**Kick-off: six-axis arm on a linear track**

Builders of automation training cells want a machine that teaches robot handling and also does real work: it takes a part from a conveyor or table, turns it, and sets it down at the next station. They need a compact six-axis robot arm with an air gripper, on a covered linear track with its own stand. We plan 300 a year.

**Work**
- Parts of 1 kg, 60 to 75 mm wide, sometimes oily, carried at up to 2 m/s and 12 m/s².
- 4 kg at the tool face, hand included.
- Reach of 600 mm from the base axis to the wrist centre.
- Base axis: 450°/s, and at least 150° each way, to serve both sides of the track.
- Track: 800 mm of travel at 80 mm/s.
- Repeatability of 0.05 mm at the tool face.

**Place**
- Floor strip of 1,600 x 550 mm, not counting the arm's sweep and the cables to the cabinet. The floor is level concrete and may be drilled.
- Arm's mounting face 550 to 700 mm above the floor.
- Arm up to 30 kg, for two people to lift; whole unit up to 130 kg.
- Indoors, in the customer's fenced cell.

**Connections**
- Tool face to ISO 9409-1-31.5-4-M5. Arm foot for four M8 on a 150 mm square, as customers also bolt the arm to tables.
- Separate controller on 200 to 240 V single phase; air at 5 to 6 bar.
- Nine signal wires and four 4 mm air lines for the customer's tooling, ending at the forearm, with nothing hanging outside the arm up to there.
- No axis may drop and no part may fall if power or air fails. Positions must survive a switch-off.

**Money and means**
Works cost of 11,000 euros without the controller, tooling spread over three years. We machine, fold, weld, paint and assemble; regular suppliers do forgings, mouldings, every kind of casting, extrusions, gears, printed parts, plating and circuit boards.

The designer's answer:

**What the arm has to hold**

A held part pulls 1 kg x (12 + 9.8) = 22 N. With the arm stretched out level, 4 kg at the tool face is 565 mm from the shoulder joint J2, which makes 22 N m. The arm beyond J2, estimated at 12.5 kg with its centre 0.25 m out, adds 31 N m. J2 must therefore hold 53 N m.

**Decisions**

1. **Two equal links that fold into forks.** J2 stands 100 mm ahead of the base axis, and two 250 mm links follow: 100 + 250 + 250 = 600 mm. J2 and J3 each sit in a fork, with a reducer at one cheek and a ball bearing at the other. A one-sided arm would be simpler, but it puts all the tilt on one reducer and loses the second cheek as a cable way.

2. **Strain wave reducers.** At the tool face, 665 mm out, 0.05 mm is only 0.26 arc minutes. Ordinary low-backlash planetary gearheads have several times that play. Three sizes at 50:1 serve all six joints; a fourth is to come at J5.

3. **Motors beside the joints, driven by belts.** A 400 W servo is 108 mm long and its reducer 36 mm. In line they take 144 of the 152 mm across the shoulder's cheeks, which leaves no room for a bearing and a cable way. The belt also sets the speed: 30:48 teeth and 50:1 give 80:1, and 6,000 rpm / 80 = 75 rpm, or 450°/s.

   Needed against rated (peak) torque:
   - J1: 3.5 kg m² (estimate) x 18 rad/s² (12 m/s² at 665 mm) = 63 N m; 70 (127).
   - J2: 53 N m; 70 (127).
   - J3: 12 N m from the load and about 7 from the forearm; 23.4 (44).
   - J2 and J3 as a gripped part rises at 12 m/s²: at most 46 and 16.4 N m x 21.8 / 9.8 = 102 and 36 N m, within their peaks.
   - J4 and J5: load at rest limited to 4.41 N m; 7.2 (21) and 5.5 (8.3).
   - J6: 4 kg held 50 mm off its axis, 2 N m; 5 (8.3).

4. **The J6 motor stays in the forearm.** In line with J6, a 50 W motor could push the hand out by its own 70 mm. Part and gripper now load J5 with 3.8 N m: 2.1 from 1 kg at 213 mm, the rest from a gripper of about 1.3 kg. Another 70 mm adds 1.6 N m and breaks the 4.41 limit. Mitre gears carry the drive across J5 instead. Their 0.12 mm of backlash at 10 mm radius is divided by 50, so it is 0.012 mm at 50 mm from the J6 axis.

5. **Wires and air run through the joints.** The harness rises through the hollow J1 reducer, crosses J2 and J3 through journals with a 44 mm bore, and passes J4 in a shaft with a 17.6 mm bore. It is tied in every link and lies loose between. A block on the forearm ends the nine wires and four air lines. Only the gripper's two hoses go on outside, as the wrist reducers have bores of only 8 mm and a gear's shank fills the one at J6.

6. **A hand that keeps its grip.** The bought gripper opens to 84 mm between its pads and closes to 54. It presses with 74 N a jaw at 5 bar; at a friction of 0.2 the two oily pads hold 30 N against 22. A valve with a detent and a non-return fitting keep the jaws shut without power or air, but not if a gripper hose splits. The grip is also only 1.4 times the pull, where the trade takes 2. The gripper must give way to one whose springs hold the part without air and which presses with 110 N a jaw at 5 bar (2 x 22 N / 0.4). Every servo has a brake and an absolute encoder, and a battery in the base keeps the arm's encoders counting. The track's encoder needs a battery of its own at the track's driver, in the cabinet, which isn't in the model yet; two of the six cores in its cable are free for it. Without it the track would have to run to its home sensor after every switch-off.

7. **A ball screw under the cover.** In normal work, braking the outer arm puts about 12.5 kg x 12 m/s² = 150 N on the carriage. On a 5 mm lead that is 0.12 N m. A belt on a 50 mm pulley would need 3.8 N m, three times the 400 W motor's rating, and so a gearbox. Using J1's motor frame leaves much spare thrust. The saddle runs on four blocks and two size 20 rails under a folded stainless cover; two risers pass round the cover's edges and carry the arm.

8. **A narrow stand, anchored.** A hard stop at J2's peak torque pushes with an estimated 300 N at J2, 0.94 m up. With the 127 N m itself, that puts about 400 N m on the floor. The unit's 1,200 N on feet 390 mm apart resists only about 235 N m. A loose stand would need feet 670 mm apart, beyond the strip. The welded tube stand is levelled on four feet and then clamped between nuts on four floor anchors.

9. **The price picks the processes.** Milled from solid, the upper arm needs a block of 360 x 119 x 146 mm, or 17 kg. Die casting needs large steel dies that 300 a year will not repay. The five big links are therefore A356 sand castings with cores, machined only at seats. Side covers are used in pairs, 600 of each kind a year, with one mould for both sides; that carries an ABS tool.

**How the pieces are made**

- Sand cast and machined: base, shoulder, upper arm, elbow housing, forearm. They need draft, even walls and stock on the seats.
- Milled 6061: wrist housing, user block, and the track's plates and brackets. The bed is a sawn 6063 extrusion with milled rail seats.
- Turned: J1 flange, pulleys from toothed stock, seal rings, journals, tool flange, J4 shaft and its acetal guide.
- Laser cut, some folded: motor plates, flat covers, trays, track cover.
- Sawn tube and laser cut plate in S235, welded: stand.
- Bought: servos, reducers, bearings, seals, belts, rails, ball screw, energy chain, gripper, valve, sensors, connectors.

**Order of assembly**

1. Weld and paint the stand; set, level and clamp it on its anchors.
2. Fit bed, rails, screw, saddle, end plates, cover, risers and robot plate.
3. On the bench, join shoulder to base, then the upper arm, then the elbow with the J4 drive already in it: reducer side first, journal second. Fit each joint's motor and belt as it is joined, and set the tension on the slotted plate.
4. Bolt the forearm to the J4 reducer; slide in the finished wrist, then the pinion cartridge, motors and belts.
5. Thread the harness and close the covers.
6. Bolt the arm to the track; fit gripper, chain and outer cables.

For service, the arm's encoder battery is changed from above, under the base lid; the track's will be in the cabinet. The forearm comes off at plug pairs, with no wire cut.

**Check against the brief**

- Part of 1 kg, 60 to 75 mm wide: met; jaws 54 to 84 mm.
- Oily part at 2 m/s and 12 m/s²: missed. The grip has 30 N against 22 on paper, too thin a margin; to be tested. J5 misses too when a level hand is accelerated straight up: 3.8 N m and an estimated 0.3 from the wrist itself make 4.1 N m x 21.8 / 9.8 = 9.1 N m, against a peak of 8.3. The new gripper will hardly be lighter, so J5 needs the next larger reducer (18 N m peak by catalogue), and the wrist must grow round it. Until then such moves must stay below 8 m/s² (7.4 N m).
- 4 kg at the tool face: met only if the load's centre lies within 47 mm of the face (4.41 N m / 39 N = 112 mm from J5).
- Reach: met, 600 mm. Base axis: met, 450°/s and ±170°.
- Track: met, 800 mm at 80 mm/s.
- Repeatability: to be tested.
- Floor strip: met, about 1,380 x 473 mm with the chain loop at its farthest. Mounting face: met, 620 mm.
- Fenced cell: met if the customer wires the fence's gate into the cabinet's stop circuit, as the robot has no guards of its own.
- Mass: not shown. By estimate the arm is 27 kg of 30 and the unit 123 kg of 130, and the changes below add to both; they must be summed piece by piece, then weighed.
- Tool face, foot pattern and supply: met; four M5 on a 31.5 mm circle, four 9 mm holes for M8 on a 150 mm square, a cabinet for 200 to 240 V single phase and a gripper for 5 to 6 bar.
- Wires and air lines: nine and four run inside the arm to the forearm, but our gripper takes two of the air lines, so two are missed while it is fitted. The chain brings neither the nine wires nor the other two air lines to the base; the customer has to lead them there. Two more hoses must run up the arm for the gripper, and the chain must carry all the customer's lines; the room for both has to be worked out.
- Power or air failure: missed if a gripper hose splits, as the part can then fall; otherwise provided for, and to be tested.
- Positions after a switch-off: met on the arm's six axes, by the battery in the base; missed on the track until its driver has one too.
- Works cost: not costed. Sand castings, shared motors and reducers, and one mould per cover pair serve it. The full sum, tooling included, must be set against the 11,000 euros before release.

**Trade-offs, some still open**

- The harness bends slightly too tightly at J2, and the gripper hoses much too tightly with J5 and J6 both far out. Both are wearing parts, but this stays open: the harness needs a wider bend at J2 and the hoses a longer loop or another path.
- With the forearm folded into the fork, J4 is held within 2°. With J5 beyond 120°, J6 is held within 6°. The controller enforces both.
- J4 to J6 have no mechanical stops. Only the controller's limits save the harness and hoses from an overrun, so these must be proved at full speed.
- A full-speed overrun of J1 is estimated at 30 kN on its stop. The stop's pieces are then renewed, but the base can't be so easily. The pressure in the post's seat must be worked out before release, with a thicker post or softer sleeve if it yields, and the seat in the base needs a test.

**Open points**

The model that follows doesn't have these yet:
- New gripper: holds up the release, since a part could fall. Its weight must be checked against the 4.41 N m.
- Larger J5 reducer: must come before release, since a level hand can't yet rise at 12 m/s².
- Battery for the track's encoder: must come by then as well.
- Added hoses and fuller chain: hold it up too, since the J4 shaft already fills its reducer's bore and can't grow. Whether six hoses and the wires still twist freely in it must be checked.

design.py (build123d, millimetres) builds the pieces and their assembly, and ends with product, the parts list, where each made piece names the folder of its shop programs. Part 1 of 5:

FILE: design.py
"""Compact six-axis arm with an air gripper, on a covered ball screw track."""

import math
from collections import defaultdict
from contextlib import contextmanager
from functools import cache
from types import SimpleNamespace as Sizes

from build123d import *


X, Y, Z = Vector(1, 0, 0), Vector(0, 1, 0), Vector(0, 0, 1)

# ---- Axes. In each link x runs along the link and y along the pitch axes; the belts of J2, J3 and J5 lie on +y.
MOUNT_Z = 620  # height of the arm's mounting face above the floor
J2_X, J2_Z, UPPER_ARM, FOREARM, WRIST = 100, 320, 250, 250, 65
STROKE, OVERTRAVEL, TRACK_SPEED = 800, 5, 80  # the end sensors trip within the overtravel, before the buffers
POSE = {"J1": 0, "J2": 61, "J3": -19, "J4": 0, "J5": -40, "J6": 0}
RANGE = {"J1": (-170, 170), "J2": (-160, 65), "J3": (-51, 225), "J4": (-200, 200), "J5": (-135, 135), "J6": (-360, 360)}
# The controller's limits within these ranges: the forearm rolls only outside the upper arm's fork, and the gripper turns only clear of the forearm
INTERLOCKS = [{"axis": "J4", "held_within": (-2, 2), "unless": "J3", "is_within": (-24, 204)}, {"axis": "J6", "held_within": (-6, 6), "unless": "J5", "is_within": (-120, 120)}]
# kg: the most on the flange, hand included; and the rated part in the jaws, with which the hand puts 3.8 N m on J4 and J5, of 4.41 allowed
FLANGE_LOAD, PART_LOAD = 4, 1
# While the jaws are shut the controller holds the hand to these, stops included: the part then pulls 22 N at most, and the pads hold 74 N dry and 30 N oily
LOADED_HAND = {"mm_per_s": 2000, "mm_per_s2": 12000}

# ---- Shop sizes
DRAFT, POCKET_DRAFT, STOCK, SPOT = 1.1, 2, 2, 1.5  # SPOT: depth of a spot face in a cast floor
RIM, BOSS_D, EDGE_BREAK = 5, 9.5, 0.3
PLAY, PRESS, LIGHT_PRESS, LEAD = 0.04, 0.06, 0.02, 0.5  # off a spigot, onto a pressed seat, the same for hard rings, lead-in chamfer
DOWEL_PLAY, COUNTERSINK = 0.05, 11.4  # on the hole that slips over a dowel; across the seat of an ISO 10642 M5 head
PITCH = {2.5: 0.45, 3: 0.5, 4: 0.7, 5: 0.8, 6: 1, 8: 1.25, 12: 1.75}
CLEAR = {2.5: 2.9, 3: 3.4, 4: 4.5, 5: 5.5, 6: 6.6, 8: 9}
PLATE, SHEET = 3, 2  # motor plates and connector plate; flat covers and brackets

# ---- Strain wave units, 50:1, with crossed roller bearing. Bolt circles are (diameter, count, thread)
SIZE_25 = Sizes(name="25", d=110, flange=18, length=36, hub=90, pilot=88, seat=56, flex=63, bore=29, shaft=42,
                outer=(102, 12, 4), inner=(77, 16, 4), drive=(35, 4, 3), seal=(40, 50, 5), o_ring=91, peak=127, grams=(700, 850, 350))
SIZE_17 = Sizes(name="17", d=80, flange=12, length=26, hub=64, pilot=60, seat=44, flex=43, bore=20, shaft=32,
                outer=(74, 12, 3), inner=(54, 16, 3), drive=(26, 4, 3), seal=(32, 39, 4), o_ring=63, peak=44, grams=(270, 320, 150))
SIZE_11 = Sizes(name="11", d=54, flange=9, length=18, hub=41, pilot=40, seat=28, flex=27, bore=8, shaft=19,
                outer=(48, 6, 2.5), inner=(34, 12, 3), drive=(13, 4, 2.5), seal=(18, 24, 3), o_ring=0, peak=8.3, grams=(90, 90, 40))
PILOT_H, PILOT_DEPTH, RECESS_GAP, CORD = 2, 2.5, 0.6, 1.5
REDUCTION = 50
WEAR_SLEEVE, SLEEVE_STRETCH, SEAL_GAP = 0.3, 0.002, 0.25  # wall and press of the steel sleeve that a seal's lip runs on; width of the gap seal at J4

# ---- AC servos with brake and absolute encoder
KEY_5, KEY_3 = Sizes(side=5, length=12, seat=3, way=2.3), Sizes(side=3, length=8, seat=1.8, way=1.4)  # DIN 6885 A, with the depths in shaft and hub
MOTOR_400 = Sizes(name="400 W", side=60, corner=8, stator=62, brake=28, encoder=18, pilot=50, circle=70, thread=4, shaft=14, reach=21, key=KEY_5, sealed=False, grams=(850, 280, 380, 90))
MOTOR_150 = Sizes(name="150 W", side=40, corner=4, stator=64, brake=20, encoder=14, pilot=30, circle=46, thread=3, shaft=8, reach=16, key=KEY_3, sealed=False, grams=(400, 120, 150, 40))
MOTOR_50 = Sizes(name="50 W", side=40, corner=4, stator=36, brake=20, encoder=14, pilot=30, circle=46, thread=3, shaft=8, reach=16, key=KEY_3, sealed=False, grams=(220, 70, 150, 40))
TRACK_MOTOR = Sizes(**vars(MOTOR_400) | dict(name="400 W IP65", key=None, sealed=True))
SOCKET_X, SOCKET_Y, GLAND_L = 5, 9, 8  # the two sockets in the flat of the encoder cap, or a sealed motor's two glands

# ---- Belts of 3 mm pitch and their pulleys
BELT_PITCH, BELT_BACK, PITCH_LINE = 3, 1.2, 0.38
GROOVE = Sizes(depth=1.14, r=0.85, tip_r=0.25, mouth=2.3)  # 3GT
FLANGE_D, FLANGE_SEAT, FLANGE_T, SWAGE = 31, 24, 1, 0.5
LARGE_PULLEY = Sizes(name="Large motor pulley", teeth=30, width=11, belt=9, start=8, bore=14, key=KEY_5, screw=(4, 5))  # start: motor face to teeth
SMALL_PULLEY = Sizes(name="Small motor pulley", teeth=30, width=7.5, belt=6, start=7, bore=8, key=KEY_3, screw=(3, 6))
PULLEY_48 = Sizes(name="Pulley 48T", teeth=48, width=11, start=15, unit=SIZE_25, bore=26, sunk=0, screw=30)  # start: reducer face to teeth
PULLEY_42 = Sizes(name="Pulley 42T", teeth=42, width=7.5, start=14, unit=SIZE_17, bore=18, sunk=0, screw=25)
PULLEY_39 = Sizes(name="Pulley 39T", teeth=39, width=7.5, start=14, unit=SIZE_17, bore=SIZE_17.bore, hub=34, sunk=0, screw=25)
WRIST_PULLEY = Sizes(name="Wrist pulley", teeth=39, width=7.5, start=9, unit=SIZE_11, bore=0, sunk=2, screw=20)  # solid: it shuts the mitre gears' grease room

# ---- Base
FOOT, FOOT_T, FOOT_BOLTS = 180, 17, 150
FOOT_DOWELS, FOOT_DOWEL = [(-50, 82), (50, 82)], 6
BARREL_D, BASE_H, BASE_FLOOR, BASE_ROOF, BASE_BORE = 155, 170, 10, 160, 122
FOOT_COVE, FOOT_EDGE = 4, 2
BARREL_PAD, BARREL_PAD_Y, BARREL_PAD_Z, BARREL_PAD_HOLES = (86, 16), 79, 154, (-37, 37)  # a milled pad on each side, tapped for a user's bracket
BASE_REAR, BASE_FRAME = -160, -150
BOX_SECTION = [(66, -STOCK), (63.5, 122), (52, BASE_H + STOCK)]  # half sections are (y, z)
BOX_ROOM = [(60.5, BASE_FLOOR), (58.5, 121), (49.5, BASE_ROOF)]
BOX_OPENING = [(53, 14), (53, 118), (44, 140)]
CONNECTOR_PLATE = [(63, 2), (63, 120), (55, 150)]
CONNECTOR_SCREWS = [(54, 7), (58.5, 58), (58.5, 114), (37, 145)]
J1_MOTOR_X, LEDGE_Z = -116.5, 128
HATCH = (68, 88)
WELL, WELL_RECESS, WELL_DEPTH, WELL_COVER_T, WELL_SCREWS = 104, 126, 6, 4, (115, 4, 3)  # the opening under the base
LID, LID_SCREWS = (74, 104), (50, 96)
J1_FLANGE_T, NECK_D, NECK_Z, J1_FLOOR, J1_BOLTS = 12, 120, 196, 7, (136, 8, 6)
J1_STOP_R, J1_POST, J1_BUFFER = 69, (10, 35), (16, 9)  # the hardened stop post, which also clocks the flange, and its urethane sleeve
J1_LUG_H, J1_BOLT_FACE = 6, (70.2, 20)  # two lugs are left when the bolts' face is milled: radius and width of the cut
J1_FACE_ARCS = [(-162, -106), (-74, 162)]  # the cuts end beside the post's lug at the rear and a plain one at the side
STRIKER_X, STRIKER, STRIKER_HOLES = 63, (14, 48, 10), [(0, -16), (0, 16)]  # let into the shoulder's underside
STRIKER_TOOTH, STRIKER_NOSE, STRIKER_ROOT, STRIKER_R, STRIKER_PLAY = (16, 7.5, 9), (7, 16), 1, 5.5, 0.1  # the nose carries the tooth's outer end
STRIKER_BOSS, STRIKER_THREAD = (52, 29, 225), 11.5  # inside the shoulder: from x, half width, top
POWER_AT, SIGNAL_AT, USER_AT, PANEL_EARTH = (39, 36), (39, 80), (-42, 34), (2, 22)  # on the connector plate
SOCKET = Sizes(flange=31, t=2.5, holes=(24.6, 24.6), cut=23, back=9, thread=25.4, pitch=2.54, front=23)  # MIL-DTL-38999 series III, shell 15
DSUB_HOLES, DSUB_SHELL, DSUB_CUT = 25, (19.3, 10.7), (20.5, 11.5)  # D-sub 9 to IEC 60807-3, front mounted: its size E rear shell passes the opening
AIR_AT = [(-42, 62 + 15 * k) for k in range(4)]
BATTERY_BOARD, BATTERY_HOLES, BATTERY_PLUG, STANDOFF = (30, 80), (16, 71), (11.5, 19), (4.2, 22)  # it stands on the J1 motor plate, with its cell just under the lid
CELL_X, CELL_PEG = -5, (6, 23.25)  # a Keystone 2460 holder for an AA cell, and its two fixing holes
SHELF, SHELF_Z, SHELF_T, SHELF_HOLES = (42, 60, 22), 13, 8, [(46, -4.75), (46, 4.75)]  # two shelves reach into the well: from and to radius, width
BRACKET_SHELF, EARTH_SHELF = Rot(0, 0, 90), Rot(0, 0, 180)
BRACKET_R, BRACKET_H, BRACKET_W, BRACKET_FOOT, BRACKET_BRIDGE = 35, 30, 19, 15.5, 6  # the bracket that holds the harness below J1
BOND_AT, BOND_FLAT = (-62, 88, 9), 24  # the outer earth screw, on a flat of the foot's far edge

# ---- Shoulder. Outlines are chains of tangent circles (x, z, radius); a negative radius is a hollow
SHOULDER_Z, SHOULDER_FLOOR, SHOULDER_HALF = 198, 207, 56
SHOULDER_PAD, SHOULDER_WEB, SHOULDER_SIDE = 55, 62, 76
CHEEK_LEAN = 36.5
CHEEK = [(0, 0, 60), (55, -72, -30), (103, 0, 53), (114, 0, 53.5), (103, 0, 53), (55, 72, -30)]  # from J2 toward the motor
CHEEK_SCREWS = [(3, 54), (3, -54), (133, 43.5), (133, -43.5)]
SHOULDER_BODY = [(-88, SHOULDER_Z - 3), (70, SHOULDER_Z - 3), (70, 239), (58, 264), (48, 276), (24, 293), (-18, 315), (-88, 259.5)]
SHOULDER_ROOM = [(-83, SHOULDER_FLOOR), (55, SHOULDER_FLOOR), (64, 222), (64, 239), (54, 261), (45, 272), (21, 289), (-13, 305), (-83, 250)]
SHOULDER_PLAN = [(-90, 26), (-57, SHOULDER_HALF), (90, SHOULDER_HALF)]
SHOULDER_ROOM_PLAN = [(-85, 24), (-55, 51), (90, 51)]
SLOPE_AT, SLOPE = (-88, 0, 256), 38.5
SLOPE_COVER = [(1, 27), (40, 54), (87, 54)]
SLOPE_OPENING = [(13, 24), (42, 44), (76, 44)]
SLOPE_SCREWS = [(8, 18), (41, 49), (81, 49), (81, 16)]
SHOULDER_TAPS, SHOULDER_TAP_BOSS = [(-51, 210), (-51, 250)], (11, 9.5)  # threads for a user's bracket in each side, each with a boss behind it
J2_MOTOR = (14.5, 249.5)
SHOULDER_WINDOW, SHOULDER_TIE, SHOULDER_GYRO = (-4, 250, 68), 62, (-54, 4)
SLEEVE_HEAD, SLEEVE_END, SLEEVE_BARB = 40, 124, 0.3
J2_PAD, J2_PAD_AT = (20, 2.5), (16, 11)  # the leaning arm's stop pads, up the roof and to each side

# ---- Upper arm
ARM_HALF, ARM_PAD, ARM_WEB, ARM_SIDE = 54, 53, 60, 73
ARM_CHEEK = [(104, -13, 38), (185, -447, -400), (UPPER_ARM, 0, 50), (185, 447, -400), (104, 13, 38)]
ARM_BODY = [(0, 0, 59.5), (72, -201.5, -150), *ARM_CHEEK, (72, 201.5, -150)]
ARM_SCREWS = [(134, 43.5), (134, -43.5), (262, 42.5), (262, -42.5)]
ARM_TAPS, ARM_TAP_Y = [(ARM_CHEEK[0], 4), (ARM_CHEEK[2], 15)], 58  # threads for cable clips in each cheek's front edge: on which of its arcs, and how far round
CROTCH = [(58, -70, 24), (125, -20, 40), (125, 20, 40), (58, 70, 24)]  # x, z, corner radius
J3_MOTOR_X, ARM_WINDOW, ARM_TIE, ARM_GYRO = 96, (98, 40, 76), (150, -17), (170, 22)
J2_STOP, STOP_THREAD = (64, -41.5), 9  # meets the shoulder's cheek one degree past the forward end

# ---- Hollow journals and bearings of the idle cheeks
FORK_BEARING, WRIST_BEARING, PINION_BEARING = (50, 65, 7), (25, 37, 7), (8, 16, 5)
SLIDING_FIT, FLOAT = 0.02, 0.5  # an idle bearing's inner ring slides on its journal, clear of the shoulder: only the reducer locates the link
JOURNAL_D, JOURNAL_T, JOURNAL_NECK, JOURNAL_REACH, JOURNAL_BORE, JOURNAL_BOLTS = 72, 4, 53, 10, 44, (63, 6, 4)

# ---- Elbow housing
ELBOW_REAR, ELBOW_FRAME, ELBOW_WALL, J4_X, ELBOW_FRONT = -83, -75, 40, 47, 62.5
ELBOW_SECTION = [(0, -80.7), (36, -80), (36, -50), (48, -40), (48, 34), (26, 50), (0, 50.5)]
ELBOW_ROOM = [(31.5, -75), (31.5, -47), (43, -37.5), (43, 31), (24, 45)]
ELBOW_OPENING = [(24, -74), (29.5, -70), (29.5, -44), (34, -36), (34, 28), (18, 39)]
ELBOW_COVER = [(35, -79), (35, -49), (44, -42), (44, 35), (26, 49)]
ELBOW_SCREWS = [(30.5, -75), (39.5, -28), (39.5, 18), (21, 44)]
ELBOW_BOSS_D, ELBOW_STOP_BOSS_D, ELBOW_SIDE = 92, 98, 50
NOSE_SCREWS = [(43.5, 43.5, 32), (50, 45.5, 19)]  # two sunk screws keep the threads for a user's bracket clean
SUMP, SUMP_Z, SUMP_OPENING = (72, 56), -90, (50, 34)
SUMP_SCREWS = [(x, y) for x in (-30, 0, 30) for y in (-22, 22)]
J4_MOTOR_Z, LAMP_X, LAMP_Z, LAMP_DOME = -53, -42, 49.5, (13, 16)
J4_PAD_Y, J4_PAD_Z, J4_PAD_W = 19, (-64, -55), 20  # the milled seats of the J4 motor plate
ELBOW_LUG_X, ELBOW_LUG, ELBOW_TIE = -77, [(-13, 34), (-3, 34)], (-8, 13)
J3_STOP_R, J3_GROOVE, J3_GROOVE_DEPTH, J3_PIN, J3_BUMPER_T = 42, 10, 6.5, (8, 18), 3

# ---- Forearm
FORE_ROOT, FORE_WALL, FORE_FORK = 64, 79, 178
FORE_GAP, FORE_SEAT, FORE_SIDE = 31, 33, 38
FORE_OUTLINE = [(30, -18, 20), (158, 11, 60), (228, -113.5, -80), (FOREARM, 0, 33), (228, 113.5, -80), (158, -11, 60), (30, 18, 20)]
FORE_SCREWS = [(69.5, 0), (180, 38.5), (180, -38.5), (236, 28.5), (236, -28.5), (278.5, 0)]
WRIST_MOTOR, WRIST_PLATE_SCREWS = (151.5, 21), [(123, 38), (180, 0)]  # the J6 motor mirrors them
FORE_ROOM_H, FORE_BAY, FORE_BAY_X = 66, (45, 84), 151
J5_RING_Y, CARTRIDGE_Y, CARTRIDGE_D, CARTRIDGE_NECK, CARTRIDGE_END, CARTRIDGE_BOLTS = 35, 36, 46, 28, 17, (38, 4, 3)
J4_SHAFT_HEAD, J4_SHAFT_D, J4_SHAFT_BORE, J4_SHAFT_END = 24, 19.4, 17.6, 14
J4_RELIEF = (38, 1)  # the hub seat's floor stands back from the reducer's spinning input shaft
J4_NOSE_D, J4_NOSE_X, J4_BUSH = 20, 104, (11.5, 6)  # the shaft's nose grips the harness far forward, in a bush of this bore and length
DRIVER_HOLE, BLANK_HEAD, BLANK_L = 6.5, (7.9, 1.2), 4  # ways for a driver to the J4 screws, and the plugs that close them
BLANK_SEAT, BLANK_SEAT_H = 8, 3  # the outer four are spotted, so that the plugs' heads clear the cast fillets
USER_BLOCK, USER_Z, USER_H = (68, 110, 70), 41, 17  # from x, to x, width
USER_RECESS_HALF, USER_RECESS_END = USER_BLOCK[2] / 2 + 0.5, (USER_BLOCK[1] + 14, 18)  # it leaves a land for each cover's rim and narrows beside the motor plate
USER_PORTS, USER_PORT_X, USER_SCREWS = (-29, -20, 20, 29), 101, [(90, 24.5), (90, -24.5)]
USER_WINDOW, USER_PLUGS_X = (93, 18, 20), 118
USER_SOCKET_AT, USER_TILT, USER_BAY = (107, 0, 50.5), 25, 32  # the socket looks upward, so that its plug clears the forearm's back

# ---- Wrist
WRIST_R, WRIST_NECK, NOSE_D, NOSE_END, J6_X = 30.5, 33, 60, 61, 39
GEAR_ROOM, GEAR_WAY = 34, 23
MITRE = Sizes(teeth=16, module=1.25, face=4, back=13, collar=10, shank=8, flat=0.5, backlash=0.12, shim=1)
TOOL_BOLTS, TOOL_PILOT, TOOL_DOWEL = (31.5, 4, 5), 20, 5  # ISO 9409-1-31.5-4-M5
TOOL_SCREW_ANGLES = (75, 105, 165, 195, 255, 285)

# ---- Side covers
COVER_H, COVER_WALL, COVER_EDGE, COVER_DRAFT, WELL_D, WELL_Z = 14, 2, 12, 2, 6.6, 6
COVER_COVE = COVER_WALL / 2  # inside the square end of the forearm's cover

# ---- Gyro units and tie mounts
GYRO_BOARD, GYRO_HOLES, GYRO_PLUG, BOARD_T = (40, 30), (33, 23), (16.5, 0), 1.6
GYRO_BLOCK_H, GYRO_RELIEF = 4, (26, 16)
TIE_H, TIE_SCREW, TRUNK = 7, 12, 15  # TRUNK: across the arm's harness

# ---- Gripper, along x from the tool face
ADAPTER_D, ADAPTER_T, PILLAR_D, PILLAR_L, PILLAR_THREAD = 56, 8, 10, 22, 5
PILLARS, PALM, PALM_T = (42, 18), (58, 46), 8  # low enough to clear the forearm at both ends of J5
GRIPPER_X, GRIPPER = ADAPTER_T + PILLAR_L + PALM_T, (39, 52, 55)
GRIPPER_SCREWS, GRIPPER_PORTS, GRIPPER_PINION = [(-17, 0), (17, 0)], [(70, -12), (70, 12)], 24
THROTTLE_MOUTH, THROTTLE_SWIVEL = (18, 0, 8.5), 70  # the hoses leave aslant, clear of the forearm when the wrist folds up
JAW_Y, JAW_STROKE, JAW_PLATE = 50, 15, (74, 56, 8)
JAW_SCREWS = [(x, z) for x in (48, 68) for z in (-16, 16)]
GRIPPER_BORE, GRIPPER_RODS = 20, [(51, -14.5), (51, 14.5), *JAW_SCREWS[2:]]  # two piston rods and two racks
GRIP = (74, 89)  # N a jaw at 5 and at 6 bar: its own piston's ring area, less the friction of rods and seals
FINGER_X, FINGER, FINGER_SCREWS, PAD = 94, (88, 48, 6), [(102, -16), (102, 16)], (68, 46, 2)
REST_X, REST, REST_SCREWS = 62, (72, 44, 24), [(70, -15), (70, 15)]

# ---- Track, in the product's frame
TRACK_X, DECK_Z, DECK_T, DECK = -40, 504, 8, (-268, 75, -995, 200)
BED_NEAR, BED_FAR, END_T, END_W, END_TOP = -935, 135, 15, 196, 590
SCREW_Z, SUPPORT_Z, RAIL_X, RAIL_Z = 545, 517, 66, 538
RAIL_L, RAIL_PITCH, BLOCK_Y, BLOCK_H, BLOCK_HOLES = 1060, 60, 50, 30, (32, 36)  # size 20 profile rail
FIXED_Y, FLOATING_Y, FIXED_L, FLOATING_L, SUPPORT_HOLES, SUPPORT_W, SUPPORT_H = 80, -910, 27, 20, (54, 15), 70, 38  # BK15 and BF15
NUT_D, NUT_BOLTS, NUT_BRACKET, NUT_BRACKET_HOLES = 36, 47, (76, 40), (62, 24)  # 20 x 5 ball nut
SADDLE, RISER, RISER_X, RISER_HOLES = (238, 180, 14), (16, 180, 18), 111, (-45, 0, 45)
SADDLE_Z, SADDLE_SUNK, LIP_GROOVE, ROBOT_PLATE_T = RAIL_Z + BLOCK_H, 3.5, (8, 7), 20  # the cover's lips run in the grooves
BED_SCREWS = [(x, y) for x in (-44, 44) for y in range(-850, 100, 300)]
BED_TOE, TOE_SCREWS = (12, 4), [(x, y) for x in (-102, 102) for y in range(-888, 0, 220)]  # a toe along each side of the bed
END_SCREWS = [(-RAIL_X, 532), (-20, 510.5), (20, 510.5), (RAIL_X, 532)]
END_DOWELS, NUT_DOWELS, RISER_DOWELS = [(-31, 510.5), (31, 510.5)], [(-31, 0), (31, 0)], (-22, 22)
TRACK_DOWEL, RISER_DOWEL, DOWEL_DEPTH = (5, 16), (6, 40), 10
SUPPORT_LIP, SUPPORT_ROOM = 2.5, 0.3  # the screw's supports lie against the bed's lip on -x, and clear of the other
KEY_SLOT = (34, 7)  # down the motor end plate, for the key that clamps the coupling
COVER_W, COVER_T, COVER_LIP, COVER_SCREWS = 202, 1.5, 14, (-78, -42, 42, 78)
HANDLE_D, HANDLE_SPAN, HANDLE_OUT, HANDLE_R, HANDLE_Z = 10, 100, 42, 15, 570
BUFFER_D, BUFFER_Z, SENSOR_Z, SENSORS_Y = 20, 578, 553, (-877, 40, 77)  # near end, home, far end: they see the guide blocks
CHAIN_X, CHAIN_W, CHAIN_H, CHAIN_PITCH, CHAIN_R, CHAIN_LINKS, CHAIN_START, CHAIN_END = -222, 68, 34, 45, 57, 28, -135, -75
CHAIN_HOLES = [(-20, 30), (20, 30)]
TRAY_X, TRAY_W, TRAY_LIP, TRAY_JOINT = -218, 92, 14, -770  # one screw in the joint holds the ends of both trays
SHORT_TRAY, LONG_TRAY = (-943, TRAY_JOINT - CLEAR[3] / 2), (TRAY_JOINT + CLEAR[3] / 2, -25)
SHORT_TRAY_SCREWS = [(x, y) for x in (-228, -198) for y in (-910, -888)]
LONG_TRAY_SCREWS, JOINT_SCREWS = [(TRAY_X, -400)], [(TRAY_X, TRAY_JOINT)]
LANES, MOVING_TIE_Y, FIXED_TIE_Y = {"power": -204, "signal": -222, "air": -238}, -78, -5
DECK_HOLE, DECK_EARTH, VALVE_Y, VALVE_HOLES = (-238, 60, 30), (10, 175), -130, (-15, 15)
STAND_X, LEG, TUBE, TUBE_WALL, LOW_RAIL_Z = (-96, 55), (40, 80), 40, 3, 160
FOOT_BAR, FOOT_BAR_Z, FOOT_SPAN, ANCHOR_SPAN = (440, 100, 12), 35, 390, 300
ANCHOR_TOP, ANCHOR_WASHER = 70, (13, 24, 2.5)
LEG_Y = (DECK[2] + 45, DECK[3] - 45)
TRACK_MID = -STROKE / 2


# ================================================================ Sketch and feature helpers
def seat(origin=(0, 0, 0), normal=Z, along=None):
    """A place on a face: its z stands out of the face."""
    return Plane(origin, along or (Y if abs(normal.X) > 0.99 else X), normal).location


def on_x(x, spots, way=1):
    return [seat((x, y, z), X * way) for y, z in spots]


def on_y(y, spots, way=None):
    return [seat((x, y, z), Y * (way or math.copysign(1, y))) for x, z in spots]


def on_z(z, spots, way=1):
    return [seat((x, y, z), Z * way) for x, y in spots]


def polar(r, angle):
    return r * math.cos(math.radians(angle)), r * math.sin(math.radians(angle))


def circle_of(bolts, frame=Location(), start=None):
    """The places of a bolt circle, which straddles the frame's x axis unless it starts elsewhere."""
    d, count = bolts[:2]
    return [frame * Pos(*polar(d / 2, (180 / count if start is None else start) + 360 * k / count)) for k in range(count)]


def corners(size, centre=(0, 0)):
    return [(centre[0] + i * size[0] / 2, centre[1] + j * size[1] / 2) for i in (-1, 1) for j in (-1, 1)]


def lifted(places, height):
    return [place * Pos(0, 0, height) for place in places]


def across(half):
    """A half section (y, z) and its mirror image."""
    return half + [(-y, z) for y, z in half[::-1] if y]


def lengthwise(half):
    """A half plan (x, y) and its mirror image."""
    return [(x, -y) for x, y in half] + half[::-1]


def polygon(points, radius=0):
    face = Face(Wire.make_polygon([(*p, 0) for p in points]))
    return face.fillet_2d(radius, face.vertices()) if radius else face


def oblong(size, radius, centre=(0, 0)):
    a, b, c, d = corners(size, centre)
    return polygon([a, c, d, b], radius)


def tangents(circles):
    """For each circle of a chain: where the line to the next one leaves it and lands, and its direction."""
    lines = []
    for (x0, y0, r0), (x1, y1, r1) in zip(circles, circles[1:] + circles[:1]):
        angle = math.atan2(y1 - y0, x1 - x0) - math.asin((r1 - r0) / math.hypot(x1 - x0, y1 - y0))
        out = Vector(math.sin(angle), -math.cos(angle))
        lines.append((Vector(x0, y0) + out * r0, Vector(x1, y1) + out * r1, Vector(math.cos(angle), math.sin(angle))))
    return lines


def contour(circles, inset=0):
    """The face inside a band laid anticlockwise round a chain of circles."""
    lines, edges = tangents([(x, y, r - inset) for x, y, r in circles]), []
    for (start, end, way), following in zip(lines, lines[1:] + lines[:1]):
        edges += [Edge.make_line(start, end), Edge.make_tangent_arc(end, way, following[0])]
    return Face(Wire(edges))


def prism(face, plane, start, end, taper=0):
    return extrude(plane.offset(start) * face, end - start, dir=plane.z_dir, taper=taper, mode=Mode.PRIVATE)


def both_sides(face, y0, y1, taper=DRAFT):
    """A side outline drawn out from y0 to y1 with draft, and its mirror image."""
    near = prism(face, Plane.XZ, y0, y1, taper)
    return [near, near.mirror(Plane.XZ)]


def cheeks(outline, y0, y1, full_at):
    """Drafted cheeks whose outline has its named size at y = full_at."""
    return both_sides(contour(outline, (y0 - full_at) * math.tan(math.radians(DRAFT))), y0, y1)


def pockets(outline, screws, floor, side):
    """The drafted hollows in a pair of cheeks, less the bosses for the cover screws."""
    depth = side + STOCK - floor
    with BuildPart() as hollow:
        add(prism(contour(outline, RIM), Plane.XZ, -side - STOCK, -floor, POCKET_DRAFT))
        with Locations(on_y(floor, screws)):
            Cone(BOSS_D / 2 + depth * math.tan(math.radians(POCKET_DRAFT)), BOSS_D / 2, depth, align=STANDING, mode=Mode.SUBTRACT)
    return [hollow.part, hollow.part.mirror(Plane.XZ)]


STANDING, HANGING = (Align.CENTER, Align.CENTER, Align.MIN), (Align.CENTER, Align.CENTER, Align.MAX)
ORIGIN = [Location()]


def cut(*solids):
    add(list(solids), mode=Mode.SUBTRACT)


def block(x0, x1, y0, y1, z0, z1, mode=Mode.ADD):
    with Locations(((x0 + x1) / 2, (y0 + y1) / 2, (z0 + z1) / 2)):
        Box(abs(x1 - x0), abs(y1 - y0), abs(z1 - z0), mode=mode)


def boss(places, d, height):
    with Locations(places):
        Cylinder(d / 2, height, align=STANDING)


def drill(places, d, depth):
    with Locations(places):
        Cylinder(d / 2, depth, align=HANGING, mode=Mode.SUBTRACT)


def spun(profile):
    """A solid of revolution about z from (diameter, z) corners; a third number chamfers that corner."""
    points, plain = [], [Vector(p[0] / 2, 0, p[1]) for p in profile]
    for k, (corner, here) in enumerate(zip(profile, plain)):
        points += [here + (plain[(k + step) % len(plain)] - here).normalized() * corner[2] for step in (-1, 1)] if corner[2:] else [here]
    return Solid.revolve(Face(Wire.make_polygon(points)), 360, Axis.Z)


def sink(places, profile):
    with Locations(places):
        add(spun(profile), mode=Mode.SUBTRACT)


def bore(places, d, depth):
    """A seat with a lead-in chamfer."""
    sink(places, [(0, 0), (d + 2 * LEAD, 0), (d, -LEAD), (d, -depth), (0, -depth)])


def tap(places, thread, depth):
    """A blind thread, with its core hole drilled two pitches deeper."""
    core, end = thread - PITCH[thread], depth + 2 * PITCH[thread]
    sink(places, [(0, 0), (thread, 0), (thread, -depth), (core, -depth), (core, -end), (0, -end - 0.18 * core)])


def dowel_holes(places):
    d = TRACK_DOWEL[0]
    sink(places, [(0, 0), (d, 0), (d, -DOWEL_DEPTH), (0, -DOWEL_DEPTH - 0.18 * d)])


def countersink(places, depth):
    sink(places, [(0, 0), (COUNTERSINK, 0), (CLEAR[5], (CLEAR[5] - COUNTERSINK) / 2), (CLEAR[5], -depth), (0, -depth)])


def face_off(place):
    """Machines away the stock that stands above a face."""
    with Locations(place):
        Box(700, 700, 10, align=STANDING, mode=Mode.SUBTRACT)


def hexagon(flats):
    return polygon([polar(flats / math.sqrt(3), 60 * k) for k in range(6)])


def folded(points, thickness):
    """The section of a bent sheet: its outside runs through the points, anticlockwise; the inner radius is one thickness."""
    outside = [Vector(*p) for p in points]
    normals = [Z.cross(b - a).normalized() * thickness for a, b in zip(outside, outside[1:])]
    inside = [p + a + b for p, a, b in zip(outside, [Vector()] + normals, normals + [Vector()])]
    face = Face(Wire.make_polygon(outside + inside[::-1]))
    for bends, radius in ((inside[1:-1], thickness), (outside[1:-1], 2 * thickness)):
        face = face.fillet_2d(radius, [v for v in face.vertices() if any((Vector(v) - p).length < 0.01 for p in bends)])
    return face


def moved(spots, frame):
    """Points or circles of a side face's own frame, as (x, z) of the link."""
    return [((p := (frame * Pos(u, v)).position).X, p.Z, *rest) for u, v, *rest in spots]


# ================================================================ Places within the links
CHEEK_WAY = Vector(-1, 0, 0).rotate(Axis.Y, -CHEEK_LEAN)
CHEEK_FRAME = seat((J2_X, -SHOULDER_WEB, J2_Z), -Y, CHEEK_WAY)
SLOPE_PLANE = Plane(SLOPE_AT, X.rotate(Axis.Y, -SLOPE), Z.rotate(Axis.Y, -SLOPE))
SLOPE_SEATS = [SLOPE_PLANE.location * Pos(*p) for p in lengthwise(SLOPE_SCREWS)]
ROOF_FOOT, ROOF_RIDGE = (Vector(x, 0, z) for x, z in SHOULDER_BODY[5:7])
SHOULDER_ROOF = seat(ROOF_FOOT, Y.cross(ROOF_RIDGE - ROOF_FOOT).normalized(), ROOF_RIDGE - ROOF_FOOT)
FLIP = Rot(180, 0, 0)

# A reducer's frame lies on its flange face, with z toward the hub
J1_UNIT = seat((0, 0, SHOULDER_Z), -Z)
J2_UNIT = seat((0, SHOULDER_PAD - SIZE_25.length, 0), Y)
J3_UNIT = seat((0, ARM_PAD - SIZE_17.length, 0), Y)
J4_UNIT = seat((J4_X, 0, 0), X)
J5_UNIT = seat((0, FORE_GAP - SIZE_11.length, 0), Y)
J6_UNIT = seat((J6_X, 0, 0), X)
J4_HUB_X = J4_X + SIZE_17.length
J4_HEAD_X = J4_HUB_X + J4_RELIEF[1]

# A motor's frame lies on its flange face, with z along the shaft and x the way its sockets face
J4_MOTOR_X = J4_X - PILOT_H - PULLEY_39.start - PULLEY_39.width - SMALL_PULLEY.start
J1_DRIVE = seat((J1_MOTOR_X, 0, LEDGE_Z))
J2_DRIVE = seat((J2_MOTOR[0], SHOULDER_WEB, J2_MOTOR[1]), Y, Vector(J2_MOTOR[0] - J2_X, 0, J2_MOTOR[1] - J2_Z))
J3_DRIVE = seat((J3_MOTOR_X, ARM_WEB, 0), Y, Z)
J4_DRIVE = seat((J4_MOTOR_X, 0, J4_MOTOR_Z), X, Z)
J5_DRIVE = seat((WRIST_MOTOR[0], FORE_SEAT, WRIST_MOTOR[1]), Y, -X)
J6_DRIVE = FLIP * J5_DRIVE
J3_PLATE = J3_DRIVE * Rot(0, 0, -90)

# The slots of the motor plates, in the plate's frame; they run along x, the way of the belt
J1_SLOTS = corners((36, 73))
J2_SLOTS = [(38, 0), (-46, 16), (-46, -16)]
SMALL_SLOTS = corners((12, 51), (-8, 0))
WRIST_SLOTS = [(WRIST_MOTOR[0] - x, z - WRIST_MOTOR[1]) for x, z in WRIST_PLATE_SCREWS]
J1_PLATE_OUTLINE = [(-26, -37, 5), (26, -37, 5), (26, 37, 5), (-26, 37, 5)]
J2_PLATE_OUTLINE = [(x, y, 7.5) for x, y in ((-46, -16), (-24, -22.5), (24, -22.5), (38, 0), (24, 22.5), (-24, 22.5), (-46, 16))]
SMALL_PLATE_OUTLINE = lengthwise([(-20.5, 31), (4.5, 31), (4.5, 20.5), (20.5, 20.5)])
WRIST_PLATE_OUTLINE = [(-29, -21, 5), (-20, -25, -4), (16, -16, 4), (28.5, 16.5, 5), (-16, 16, 4)]
BELT_TAKE_UP = 2

SHOULDER_TIE_SEAT = CHEEK_FRAME * Pos(SHOULDER_TIE, 0)
ARM_TIE_SEAT = seat((ARM_TIE[0], -ARM_WEB, ARM_TIE[1]), -Y)
SHOULDER_GYRO_SEAT = seat((*SHOULDER_GYRO, SHOULDER_FLOOR + 1), Z, -Y)
ARM_GYRO_SEAT = seat((ARM_GYRO[0], -ARM_WEB, ARM_GYRO[1]), -Y, -X)
J3_GROOVE_ENDS = (-90 - RANGE["J3"][1] - 3, -90 - RANGE["J3"][0] + 3)  # where the pin of the upper arm gets to, plus a bumper
STRIKER_SEAT, BOND_SEAT = J1_UNIT * Pos(STRIKER_X, 0), seat(BOND_AT, Y, -X)
ARM_TAP_SEATS = [Pos(x, side * ARM_TAP_Y, z) * Rot(0, 180 - angle, 0) * Pos(0, 0, r + LEAD) for (x, z, r), angle in ARM_TAPS for side in (1, -1)]
NOSE_SEATS = [seat(spot, Y) for spot in NOSE_SCREWS]
USER_SEAT = seat(USER_SOCKET_AT, X.rotate(Axis.Y, -USER_TILT), Y)


def gyro_screws(frame):
    return [frame * Pos(*p) for p in corners(GYRO_HOLES)]


def hub_holes(unit, frame):
    return circle_of(unit.inner, frame, 0 if unit is SIZE_17 else None)


def j4_screws(frame):
    return hub_holes(SIZE_17, frame)[1::2]


def unit_seat(frame, unit, depth, thread_depth, through=True):
    """The recess, pilot bore and tapped circle that take a reducer's flange."""
    if depth:
        drill(lifted([frame], depth), unit.d + RECESS_GAP, depth)
    bore([frame], unit.pilot, PILOT_DEPTH)
    (drill if through else tap)(circle_of(unit.outer, frame), unit.outer[2], thread_depth)


def fork_seats(centre, unit, pad, web):
    """A fork's two bores, in line: the reducer's hub is bolted to one cheek, the hollow journal to the other."""
    drive, idle = on_y(web, [centre]), on_y(-web, [centre])
    drill(on_y(pad, [centre]), unit.hub + 6, STOCK + 1)
    drill(lifted(drive, SPOT + 1), unit.hub + 2, SPOT + 1)
    bore(drive, unit.seat, web - pad)
    drill(hub_holes(unit, drive[0]), CLEAR[unit.inner[2]], web - pad)
    drill(lifted(idle, SPOT + 1), JOURNAL_D + 2, SPOT + 1)
    bore(idle, JOURNAL_NECK, web - pad)
    drill(circle_of(JOURNAL_BOLTS, idle[0], 0 if unit is SIZE_25 else None), JOURNAL_BOLTS[2], web - pad)


def fork_holes(centre, unit, pad, web):
    """A fork as cast: a pad for the reducer's hub, and a cored hole in each cheek."""
    boss(on_y(pad - SPOT, [centre]), unit.hub + 2, 2 * STOCK)
    drill(on_y(web + STOCK, [centre]), unit.seat - 2 * STOCK, web)
    drill(on_y(-web - STOCK, [centre]), JOURNAL_NECK - 2 * STOCK, web)


def spot_face(frame, face):
    cut(prism(face, Plane(frame), 0, SPOT + 1))


TIE_FACE, LUG_FACE = oblong((32, 16), 5.5, (4, 0)), oblong((24, 20), 4.5, (-8, 30))
GYRO_FACE = oblong((GYRO_BOARD[0] + 3, GYRO_BOARD[1] + 3), 5.5)
FRONT_FLUTE = Plane.YZ.offset(68) * oblong((14, 42), 6.5, (20, 208))  # floors of the two flutes at the shoulder's foot
SIDE_FLUTE = Plane.XZ.offset(SPOT - SHOULDER_HALF) * oblong((11, 24), 5, (52, 202))
J1_PLATE_FACE = oblong((HATCH[0] - 1, HATCH[1] - 1), 6.5)
J2_PLATE_FACE, WRIST_PLATE_FACE = contour(J2_PLATE_OUTLINE, -1), contour(WRIST_PLATE_OUTLINE, -1)
J3_PLATE_FACE = contour([(x, y, 5.5) for x, y in lengthwise([(-17, 27), (1, 27), (17.5, 17)])])
USER_RECESS = polygon(lengthwise([(FORE_ROOT - 10, USER_RECESS_HALF), (USER_BLOCK[1] + 4, USER_RECESS_HALF), USER_RECESS_END]), 8.5)
USER_WAY, DSUB_WAY = oblong(USER_WINDOW[1:], 5, (USER_WINDOW[0], 0)), oblong(DSUB_CUT, 1.6)
AIR_WAYS = [oblong((10, 19), 4.5, (USER_PORT_X, side * sum(USER_PORTS[2:]) / 2)) for side in (1, -1)]
USER_BAY_FACE, STRIKER_POCKET = oblong((USER_BAY, 28), 3.5), oblong((2 * STRIKER[0], STRIKER[1] + STRIKER_PLAY), STRIKER_R, (STRIKER[0] / 2, 0))


def j4_pads(inset):
    size = J4_PAD_W - 2 * inset, J4_PAD_Z[1] - J4_PAD_Z[0] + J4_PAD_W - 2 * inset
    return [oblong(size, size[0] / 2 - 0.05, (side * J4_PAD_Y, sum(J4_PAD_Z) / 2)) for side in (1, -1)]


# ================================================================ Cast links: skin less core, then machined
@cache
def base_skin():
    top = BASE_H + STOCK
    with BuildPart() as skin:
        add(prism(polygon(across(BOX_SECTION)), Plane.YZ, BASE_REAR - 10, 0))
        add(prism(polygon([(BASE_REAR - 5, -STOCK), (0, -STOCK), (0, top), (BASE_REAR + 4, top), (BASE_REAR - STOCK, 146)]), Plane.XZ, -FOOT, FOOT), mode=Mode.INTERSECT)
        add(spun([(0, -STOCK), (BARREL_D + 6.6, -STOCK), (BARREL_D, top), (0, top)]))
        foot = prism(oblong((FOOT, FOOT), 12), Plane.XY, -STOCK, FOOT_T + 1, POCKET_DRAFT)
        add(foot.fillet(FOOT_EDGE, foot.edges().group_by(Axis.Z)[-1]))
        fillet(skin.edges().filter_by(GeomType.CIRCLE).filter_by_position(Axis.Z, FOOT_T, FOOT_T + 2).filter_by(lambda edge: edge.radius > BARREL_D / 2), FOOT_COVE)
        add(both_sides(oblong(BARREL_PAD, 2, (0, BARREL_PAD_Z)), 0, BARREL_PAD_Y + SPOT, 0))
    return skin.part


@cache
def base_core():
    with BuildPart() as core:
        add(prism(polygon(across(BOX_ROOM), 4), Plane.YZ, BASE_FRAME, -30))
        for side in (1, -1):  # ledges for the J1 motor plate
            block(BASE_FRAME, -76, side * (MOTOR_400.side / 2 + 1.5), side * 70, LEDGE_Z - 7, LEDGE_Z + SPOT, Mode.SUBTRACT)
        add(spun([(0, -5), (WELL, -5), (WELL, BASE_FLOOR), (BARREL_D - 4, BASE_FLOOR, 4), (BARREL_D - 9, BASE_ROOF), (BASE_BORE - 2 * STOCK, BASE_ROOF), (BASE_BORE - 2 * STOCK, BASE_H + 5), (0, BASE_H + 5)]))
        add(prism(oblong(HATCH, 6, (J1_MOTOR_X, 0)), Plane.XY, BASE_ROOF - 1, BASE_H + 5))
        add(prism(polygon(across(BOX_OPENING), 5), Plane.YZ, BASE_REAR - 10, BASE_FRAME))
        for shelf in (BRACKET_SHELF, EARTH_SHELF):
            cut(prism(oblong((SHELF[1] - SHELF[0], SHELF[2]), 3, (sum(SHELF[:2]) / 2, 0)), Plane(shelf), BASE_FLOOR, SHELF_Z + SHELF_T))
    return core.part


def make_base():
    with BuildPart() as base:
        add(base_skin())
        cut(base_core())
        for face in (seat(normal=-Z), seat((0, 0, BASE_H)), seat((BASE_REAR, 0, 0), -X)):
            face_off(face)
        for side in (1, -1):
            cut(prism(oblong((BARREL_PAD[0] + 2, BARREL_PAD[1] + 2), 0), Plane(seat((0, side * BARREL_PAD_Y, BARREL_PAD_Z), Y * side)), 0, STOCK))
            tap(on_y(side * BARREL_PAD_Y, [(x, BARREL_PAD_Z) for x in BARREL_PAD_HOLES]), 5, 9)
        bore(on_z(BASE_H, [(0, 0)]), BASE_BORE, BASE_H - BASE_ROOF)
        drill(circle_of(J1_BOLTS, Pos(0, 0, BASE_H)), J1_BOLTS[2], BASE_H - BASE_ROOF)
        drill(on_z(BASE_H, [(-J1_STOP_R, 0)]), J1_POST[0] + DOWEL_PLAY, BASE_H - BASE_ROOF)
        feet = on_z(FOOT_T, corners((FOOT_BOLTS, FOOT_BOLTS)))
        drill(feet, CLEAR[8], FOOT_T)
        drill(lifted(feet, 2), 17, 2)
        drill(on_z(0, FOOT_DOWELS, -1), FOOT_DOWEL + DOWEL_PLAY, FOOT_T + 2)
        spot_face(J1_DRIVE, J1_PLATE_FACE)
        drill([J1_DRIVE * Pos(*p) for p in J1_SLOTS], 4, 7)
        tap(on_z(BASE_H, corners(LID_SCREWS, (J1_MOTOR_X, 0))), 3, 6)
        tap(on_x(BASE_REAR, across(CONNECTOR_SCREWS), -1), 3, 7)
        drill([FLIP], WELL_RECESS, WELL_DEPTH)
        drill([FLIP], WELL + 1, SHELF_Z)
        drill([shelf * hole for shelf in (BRACKET_SHELF, EARTH_SHELF) for hole in on_z(SHELF_Z, SHELF_HOLES, -1)], 4, SHELF_T)
        cut(prism(oblong((BOND_FLAT + 20, 30), 10, (BOND_AT[0], BOND_AT[1] + 15)), Plane.XY, 0, FOOT_T + STOCK))
        tap([BOND_SEAT], 4, 8)
        drill(circle_of(WELL_SCREWS, Pos(0, 0, BASE_FLOOR)), 3, BASE_FLOOR)
    return base.part


@cache
def shoulder_body():
    with BuildPart() as body:
        add(both_sides(polygon(SHOULDER_BODY, 3), 0, SHOULDER_HALF))
        add(prism(polygon(lengthwise(SHOULDER_PLAN)), Plane.XY, 0, 2 * J2_Z), mode=Mode.INTERSECT)
    return body.part


@cache
def shoulder_skin():
    """The turret and its two leaning cheeks."""
    outline = moved(CHEEK, CHEEK_FRAME)
    with BuildPart() as skin:
        add(cheeks(outline, SHOULDER_HALF, SHOULDER_SIDE + STOCK, SHOULDER_SIDE))
        cut(*pockets(outline, moved(CHEEK_SCREWS, CHEEK_FRAME), SHOULDER_WEB + SPOT, SHOULDER_SIDE))
        add(shoulder_body())
    return skin.part


@cache
def shoulder_casting():
    with BuildPart() as room:
        add(prism(polygon(SHOULDER_ROOM, 4), Plane.XZ, -SHOULDER_HALF, SHOULDER_HALF))
        add(prism(polygon(lengthwise(SHOULDER_ROOM_PLAN)), Plane.XY, 0, 2 * J2_Z), mode=Mode.INTERSECT)
        cut(prism(oblong(GYRO_BOARD, 4), Plane(SHOULDER_GYRO_SEAT), -2, SPOT))
        drill(on_y(SHOULDER_HALF, SHOULDER_TAPS) + on_y(-SHOULDER_HALF, SHOULDER_TAPS), *SHOULDER_TAP_BOSS)
        x, half, top = STRIKER_BOSS
        cut(prism(polygon(lengthwise([(x, half), (J2_X, half)]), 6), Plane.XY, SHOULDER_Z, top))
    with BuildPart() as casting:
        add(shoulder_skin())
        fork_holes((J2_X, J2_Z), SIZE_25, SHOULDER_PAD, SHOULDER_WEB)
        cut(room.part, prism(oblong((MOTOR_400.side + 4, MOTOR_400.side + 2), 10), Plane(J2_DRIVE), -12, 5))
        cut(prism(polygon(lengthwise(SLOPE_OPENING), 5), SLOPE_PLANE, -10, 5))
        drill(on_y(-SHOULDER_WEB - 5, [SHOULDER_WINDOW[:2]]), SHOULDER_WINDOW[2], 17)
        drill(on_z(SHOULDER_FLOOR + 1, [(0, 0)]), SLEEVE_HEAD - 2 * STOCK, 20)
    return casting.part

def make_shoulder():
    with BuildPart() as shoulder:
        add(shoulder_casting())
        for face in (J1_UNIT, SLOPE_PLANE.location, *on_y(SHOULDER_SIDE, [(0, J2_Z)]), *on_y(-SHOULDER_SIDE, [(0, J2_Z)])):
            face_off(face)
        unit_seat(J1_UNIT, SIZE_25, 0, 8, through=False)
        bore(lifted([J1_UNIT], -PILOT_DEPTH), SLEEVE_HEAD, 8)
        cut(prism(STRIKER_POCKET, Plane(STRIKER_SEAT), -STRIKER[2], 0))
        tap([STRIKER_SEAT * hole for hole in on_z(-STRIKER[2], STRIKER_HOLES)], 5, STRIKER_THREAD)
        for flute, way in ((FRONT_FLUTE, X), (SIDE_FLUTE, Y)):
            extrude(flute, 3, dir=way, mode=Mode.SUBTRACT)
        fork_seats((J2_X, J2_Z), SIZE_25, SHOULDER_PAD, SHOULDER_WEB)
        spot_face(J2_DRIVE, J2_PLATE_FACE)
        drill([J2_DRIVE * Pos(*p) for p in J2_SLOTS], 4, 11)
        spot_face(SHOULDER_TIE_SEAT, TIE_FACE)
        tap([SHOULDER_TIE_SEAT * Pos(TIE_SCREW, 0)], 3, 4)
        spot_face(SHOULDER_GYRO_SEAT, oblong(GYRO_BOARD, 2))
        tap(gyro_screws(SHOULDER_GYRO_SEAT), 2.5, 5)
        tap(SLOPE_SEATS, 3, 5)
        for side in (1, -1):
            tap(on_y(side * SHOULDER_SIDE, moved(CHEEK_SCREWS, CHEEK_FRAME)), 3, 7)
            tap(on_y(side * SHOULDER_HALF, SHOULDER_TAPS), 4, 6)
    return shoulder.part


def crotch(grown=0):
    """The gap of the upper arm's fork: a U in plan, scooped out at both faces for the folded forearm."""
    sections = [Pos(0, 0, z) * oblong((400, 2 * (ARM_HALF + grown)), r + grown, (x - grown * (1 if abs(z) < 30 else 2) + 200, 0)) for x, z, r in CROTCH]
    return loft(sections, ruled=True, mode=Mode.PRIVATE)


@cache
def upper_arm_skin():
    with BuildPart() as skin:
        add(cheeks(ARM_BODY, 0, ARM_HALF, ARM_SIDE))
        add(cheeks(ARM_CHEEK, ARM_HALF, ARM_SIDE + STOCK, ARM_SIDE))
        cut(*pockets(ARM_CHEEK, ARM_SCREWS, ARM_WEB + SPOT, ARM_SIDE))
        sink([J2_UNIT], [(0, 40), (SIZE_25.d - 2, 40), (SIZE_25.d - 5, STOCK), (SIZE_25.pilot - 4, STOCK), (SIZE_25.pilot - 8, -1), (0, -1)])
    return skin.part


@cache
def upper_arm_casting():
    bearing_floor = SHOULDER_WEB - JOURNAL_REACH - FORK_BEARING[2]
    with BuildPart() as room:
        add(prism(contour(ARM_BODY, RIM - 0.5), Plane.XZ, RIM - ARM_HALF, ARM_HALF - RIM))
        cut(crotch(RIM - 0.5))
        drill(on_y(ARM_HALF, [(0, 0)]), SIZE_25.d + 11, ARM_HALF - J2_UNIT.position.Y + 8)
        drill(on_y(-ARM_HALF, [(0, 0)]), FORK_BEARING[1] + 12, ARM_HALF - bearing_floor + 3)
        drill(on_y(ARM_HALF, [J2_STOP]), 14, STOP_THREAD)
    with BuildPart() as casting:
        add(upper_arm_skin())
        cut(crotch())
        fork_holes((UPPER_ARM, 0), SIZE_17, ARM_PAD, ARM_WEB)
        boss(on_y(-ARM_HALF, [(UPPER_ARM - J3_STOP_R, 0)], 1), 2 * J3_PIN[0], 2)  # backs the J3 stop pin
        drill(on_y(-ARM_HALF, [(0, 0)]), FORK_BEARING[1] - 5, 15)
        cut(prism(oblong((MOTOR_150.side + 4, MOTOR_150.side + 2), 4), Plane(J3_PLATE), -12, 5))
        cut(prism(oblong(ARM_WINDOW[1:], 18, (ARM_WINDOW[0], 0)), Plane.XZ, ARM_HALF - RIM - 1, ARM_WEB + 5))
        cut(room.part)
    return casting.part


def make_upper_arm():
    with BuildPart() as arm:
        add(upper_arm_casting())
        for side in (1, -1):
            face_off(seat((0, side * ARM_SIDE, 0), Y * side))
            tap(on_y(side * ARM_SIDE, ARM_SCREWS), 3, 7)
        unit_seat(J2_UNIT, SIZE_25, SIZE_25.length, 8)
        bore(on_y(-ARM_HALF, [(0, 0)]), FORK_BEARING[1] - LIGHT_PRESS, ARM_HALF - SHOULDER_WEB + JOURNAL_REACH + FORK_BEARING[2])
        drill(on_y(ARM_HALF, [J2_STOP]), 6, STOP_THREAD)
        tap(ARM_TAP_SEATS, 4, 6.5)
        fork_seats((UPPER_ARM, 0), SIZE_17, ARM_PAD, ARM_WEB)
        drill(on_y(-ARM_WEB - SPOT, [(UPPER_ARM - J3_STOP_R, 0)]), J3_PIN[0], 10)
        spot_face(J3_PLATE, J3_PLATE_FACE)
        drill([J3_PLATE * Pos(*p) for p in SMALL_SLOTS], 4, 11)
        spot_face(ARM_TIE_SEAT, TIE_FACE)
        tap([ARM_TIE_SEAT * Pos(TIE_SCREW, 0)], 3, 4)
        spot_face(ARM_GYRO_SEAT, GYRO_FACE)
        drill(gyro_screws(ARM_GYRO_SEAT), 2.5, 10)
    return arm.part


@cache
def elbow_skin():
    rear, front = ELBOW_REAR - STOCK, ELBOW_FRONT + STOCK
    with BuildPart() as nose:
        with Locations(seat(normal=X)):
            add(spun([(0, rear - 5), (124, rear - 5), (124, 36), (88, front + 1), (0, front + 1)]))
        add(prism(polygon([(rear - 5, -37), (45, -37), (46, 0), (45, 37), (rear - 5, 37)]), Plane.XY, -100, -20))
    with BuildPart() as skin:
        section = polygon(across(ELBOW_SECTION))
        add(prism(section.fillet_2d(6, [v for v in section.vertices() if abs(v.X) > 1]), Plane.YZ, rear - 1, front + 1))
        add(nose.part, mode=Mode.INTERSECT)
        plan = [(rear - 1, 0), (rear, -45), (-40, -49), (front, -49), (front + 1, 0), (front, 49), (-40, 49), (rear, 45)]
        add(prism(polygon(plan), Plane.XY, -100, 100), mode=Mode.INTERSECT)
        for side, d in ((1, ELBOW_BOSS_D), (-1, ELBOW_STOP_BOSS_D)):
            with Locations(on_y(side * 20, [(0, 0)])):
                Cone(d / 2 + 0.7, d / 2, ELBOW_SIDE + STOCK - 20, align=STANDING)
        add(both_sides(oblong((SUMP[0] + 1, 30), 3, (0, SUMP_Z - STOCK + 15)), 0, SUMP[1] / 2))
    return skin.part


@cache
def elbow_casting():
    with BuildPart() as ribs:  # for the J4 motor plate, with a pad of stock on each
        block(J4_MOTOR_X + PLATE + SPOT, ELBOW_WALL, -40, 40, -80, -47)
        add([prism(pad, Plane.YZ, J4_MOTOR_X + PLATE - SPOT, ELBOW_WALL) for pad in j4_pads(0.3)])
        block(0, ELBOW_WALL, -20.5, 20.5, -80, 0, Mode.SUBTRACT)
    with BuildPart() as room:
        add(prism(polygon(across(ELBOW_ROOM), 3), Plane.YZ, ELBOW_FRAME, ELBOW_WALL))
        add(prism(polygon(across(ELBOW_OPENING), 4), Plane.YZ, ELBOW_REAR - 10, ELBOW_FRAME))
        drill(on_y(ELBOW_SIDE, [(0, 0)]), ELBOW_BOSS_D - 2, ELBOW_SIDE - J3_UNIT.position.Y + 6)
        drill(on_y(-ELBOW_SIDE, [(0, 0)]), ELBOW_STOP_BOSS_D + 2, FORK_BEARING[2] + 3)
        cut(ribs.part)
        block(ELBOW_REAR - 10, ELBOW_LUG_X + 7, -18, 2, 29, 50, Mode.SUBTRACT)
    with BuildPart() as casting:
        add(elbow_skin())
        cut(room.part, prism(oblong(SUMP_OPENING, 6), Plane.XY, SUMP_Z - 10, -70))
        drill(on_y(-ELBOW_SIDE - 5, [(0, 0)]), FORK_BEARING[1] - 5, 20)
        sink([J3_UNIT, J4_UNIT], [(0, 30), (SIZE_17.d - 2, 30), (SIZE_17.d - 5, STOCK), (SIZE_17.pilot - 4, STOCK), (SIZE_17.pilot - 8, -1), (0, -1)])
        drill([J4_UNIT], PULLEY_39.hub - 2 * STOCK, 10)
    return casting.part


def j3_groove():
    with BuildSketch() as groove:
        with BuildLine():
            way = CenterArc((0, 0), J3_STOP_R, J3_GROOVE_ENDS[0], J3_GROOVE_ENDS[1] - J3_GROOVE_ENDS[0])
        SlotArc(way, J3_GROOVE)
    return groove.sketch.face()


def make_elbow_housing():
    with BuildPart() as elbow:
        add(elbow_casting())
        for face in (seat((ELBOW_REAR, 0, 0), -X), seat((ELBOW_FRONT, 0, 0), X), seat((0, 0, SUMP_Z), -Z), *on_y(ELBOW_SIDE, [(0, 0)]), *on_y(-ELBOW_SIDE, [(0, 0)])):
            face_off(face)
        unit_seat(J3_UNIT, SIZE_17, SIZE_17.length, 6)
        unit_seat(J4_UNIT, SIZE_17, SIZE_17.length, J4_X - ELBOW_WALL + STOCK)
        bore(lifted([J4_UNIT], -PILOT_DEPTH), PULLEY_39.hub + 2 * SEAL_GAP, J4_X - PILOT_DEPTH - ELBOW_WALL)  # a gap seal: a lip would take a third of the 50 W motor's torque
        bore(on_y(-ELBOW_SIDE, [(0, 0)]), FORK_BEARING[1] - LIGHT_PRESS, FORK_BEARING[2])
        cut(prism(j3_groove(), Plane.XZ, ELBOW_SIDE - J3_GROOVE_DEPTH, ELBOW_SIDE))
        cut(*(prism(pad, Plane.YZ, J4_MOTOR_X, J4_MOTOR_X + PLATE) for pad in j4_pads(0)))
        tap([J4_DRIVE * Pos(*p, PLATE) * FLIP for p in SMALL_SLOTS], 4, 8.5)
        cut(prism(LUG_FACE, Plane.YZ, ELBOW_REAR, ELBOW_LUG_X))
        drill(on_x(ELBOW_LUG_X, ELBOW_LUG, -1), 3, 7)
        tap(on_x(ELBOW_REAR, across(ELBOW_SCREWS), -1) + on_z(SUMP_Z, SUMP_SCREWS, -1), 3, 5)
        drill(on_z(LAMP_Z + 2, [(LAMP_X, 0)]), 16, 2)
        drill(on_z(LAMP_Z, [(LAMP_X, 0)]), 8, 5)
        drill(lifted(NOSE_SEATS, 6), 9, 6)
        tap(NOSE_SEATS, 4, 6.5)
    return elbow.part


@cache
def forearm_skin():
    with BuildPart() as skin:
        add(cheeks(FORE_OUTLINE, 0, FORE_SIDE + STOCK, FORE_SIDE))
        root = FORE_ROOT - STOCK
        cut(prism(polygon([(0, -50), (root, -50), (root - 1, 0), (root, 50), (0, 50)]), Plane.XY, -60, 60))
    return skin.part


@cache
def forearm_casting():
    with BuildPart() as gap:
        add(prism(oblong((200, 2 * (FORE_GAP - SPOT)), 5, (FORE_FORK + 100, 0)), Plane.XY, -60, 60))
        block(FORE_FORK, FORE_FORK + 8, -FORE_GAP, FORE_GAP, -6, 6, Mode.SUBTRACT)  # rib for the motor plates' front screws
    with BuildPart() as casting:
        add(forearm_skin())
        cut(gap.part, prism(oblong(FORE_BAY, 4, (FORE_BAY_X, 0)), Plane.XZ, -50, 50))
        cut(prism(oblong((60, FORE_ROOM_H), 4, (FORE_WALL + 30, 0)), Plane.XZ, -50, 50))
    return casting.part


FORK_CUT = oblong((140, 2 * FORE_GAP), 8.5, (FORE_FORK + 79, 0))
DRIVER_WAYS = j4_screws(seat((FORE_FORK, 0, 0), X))
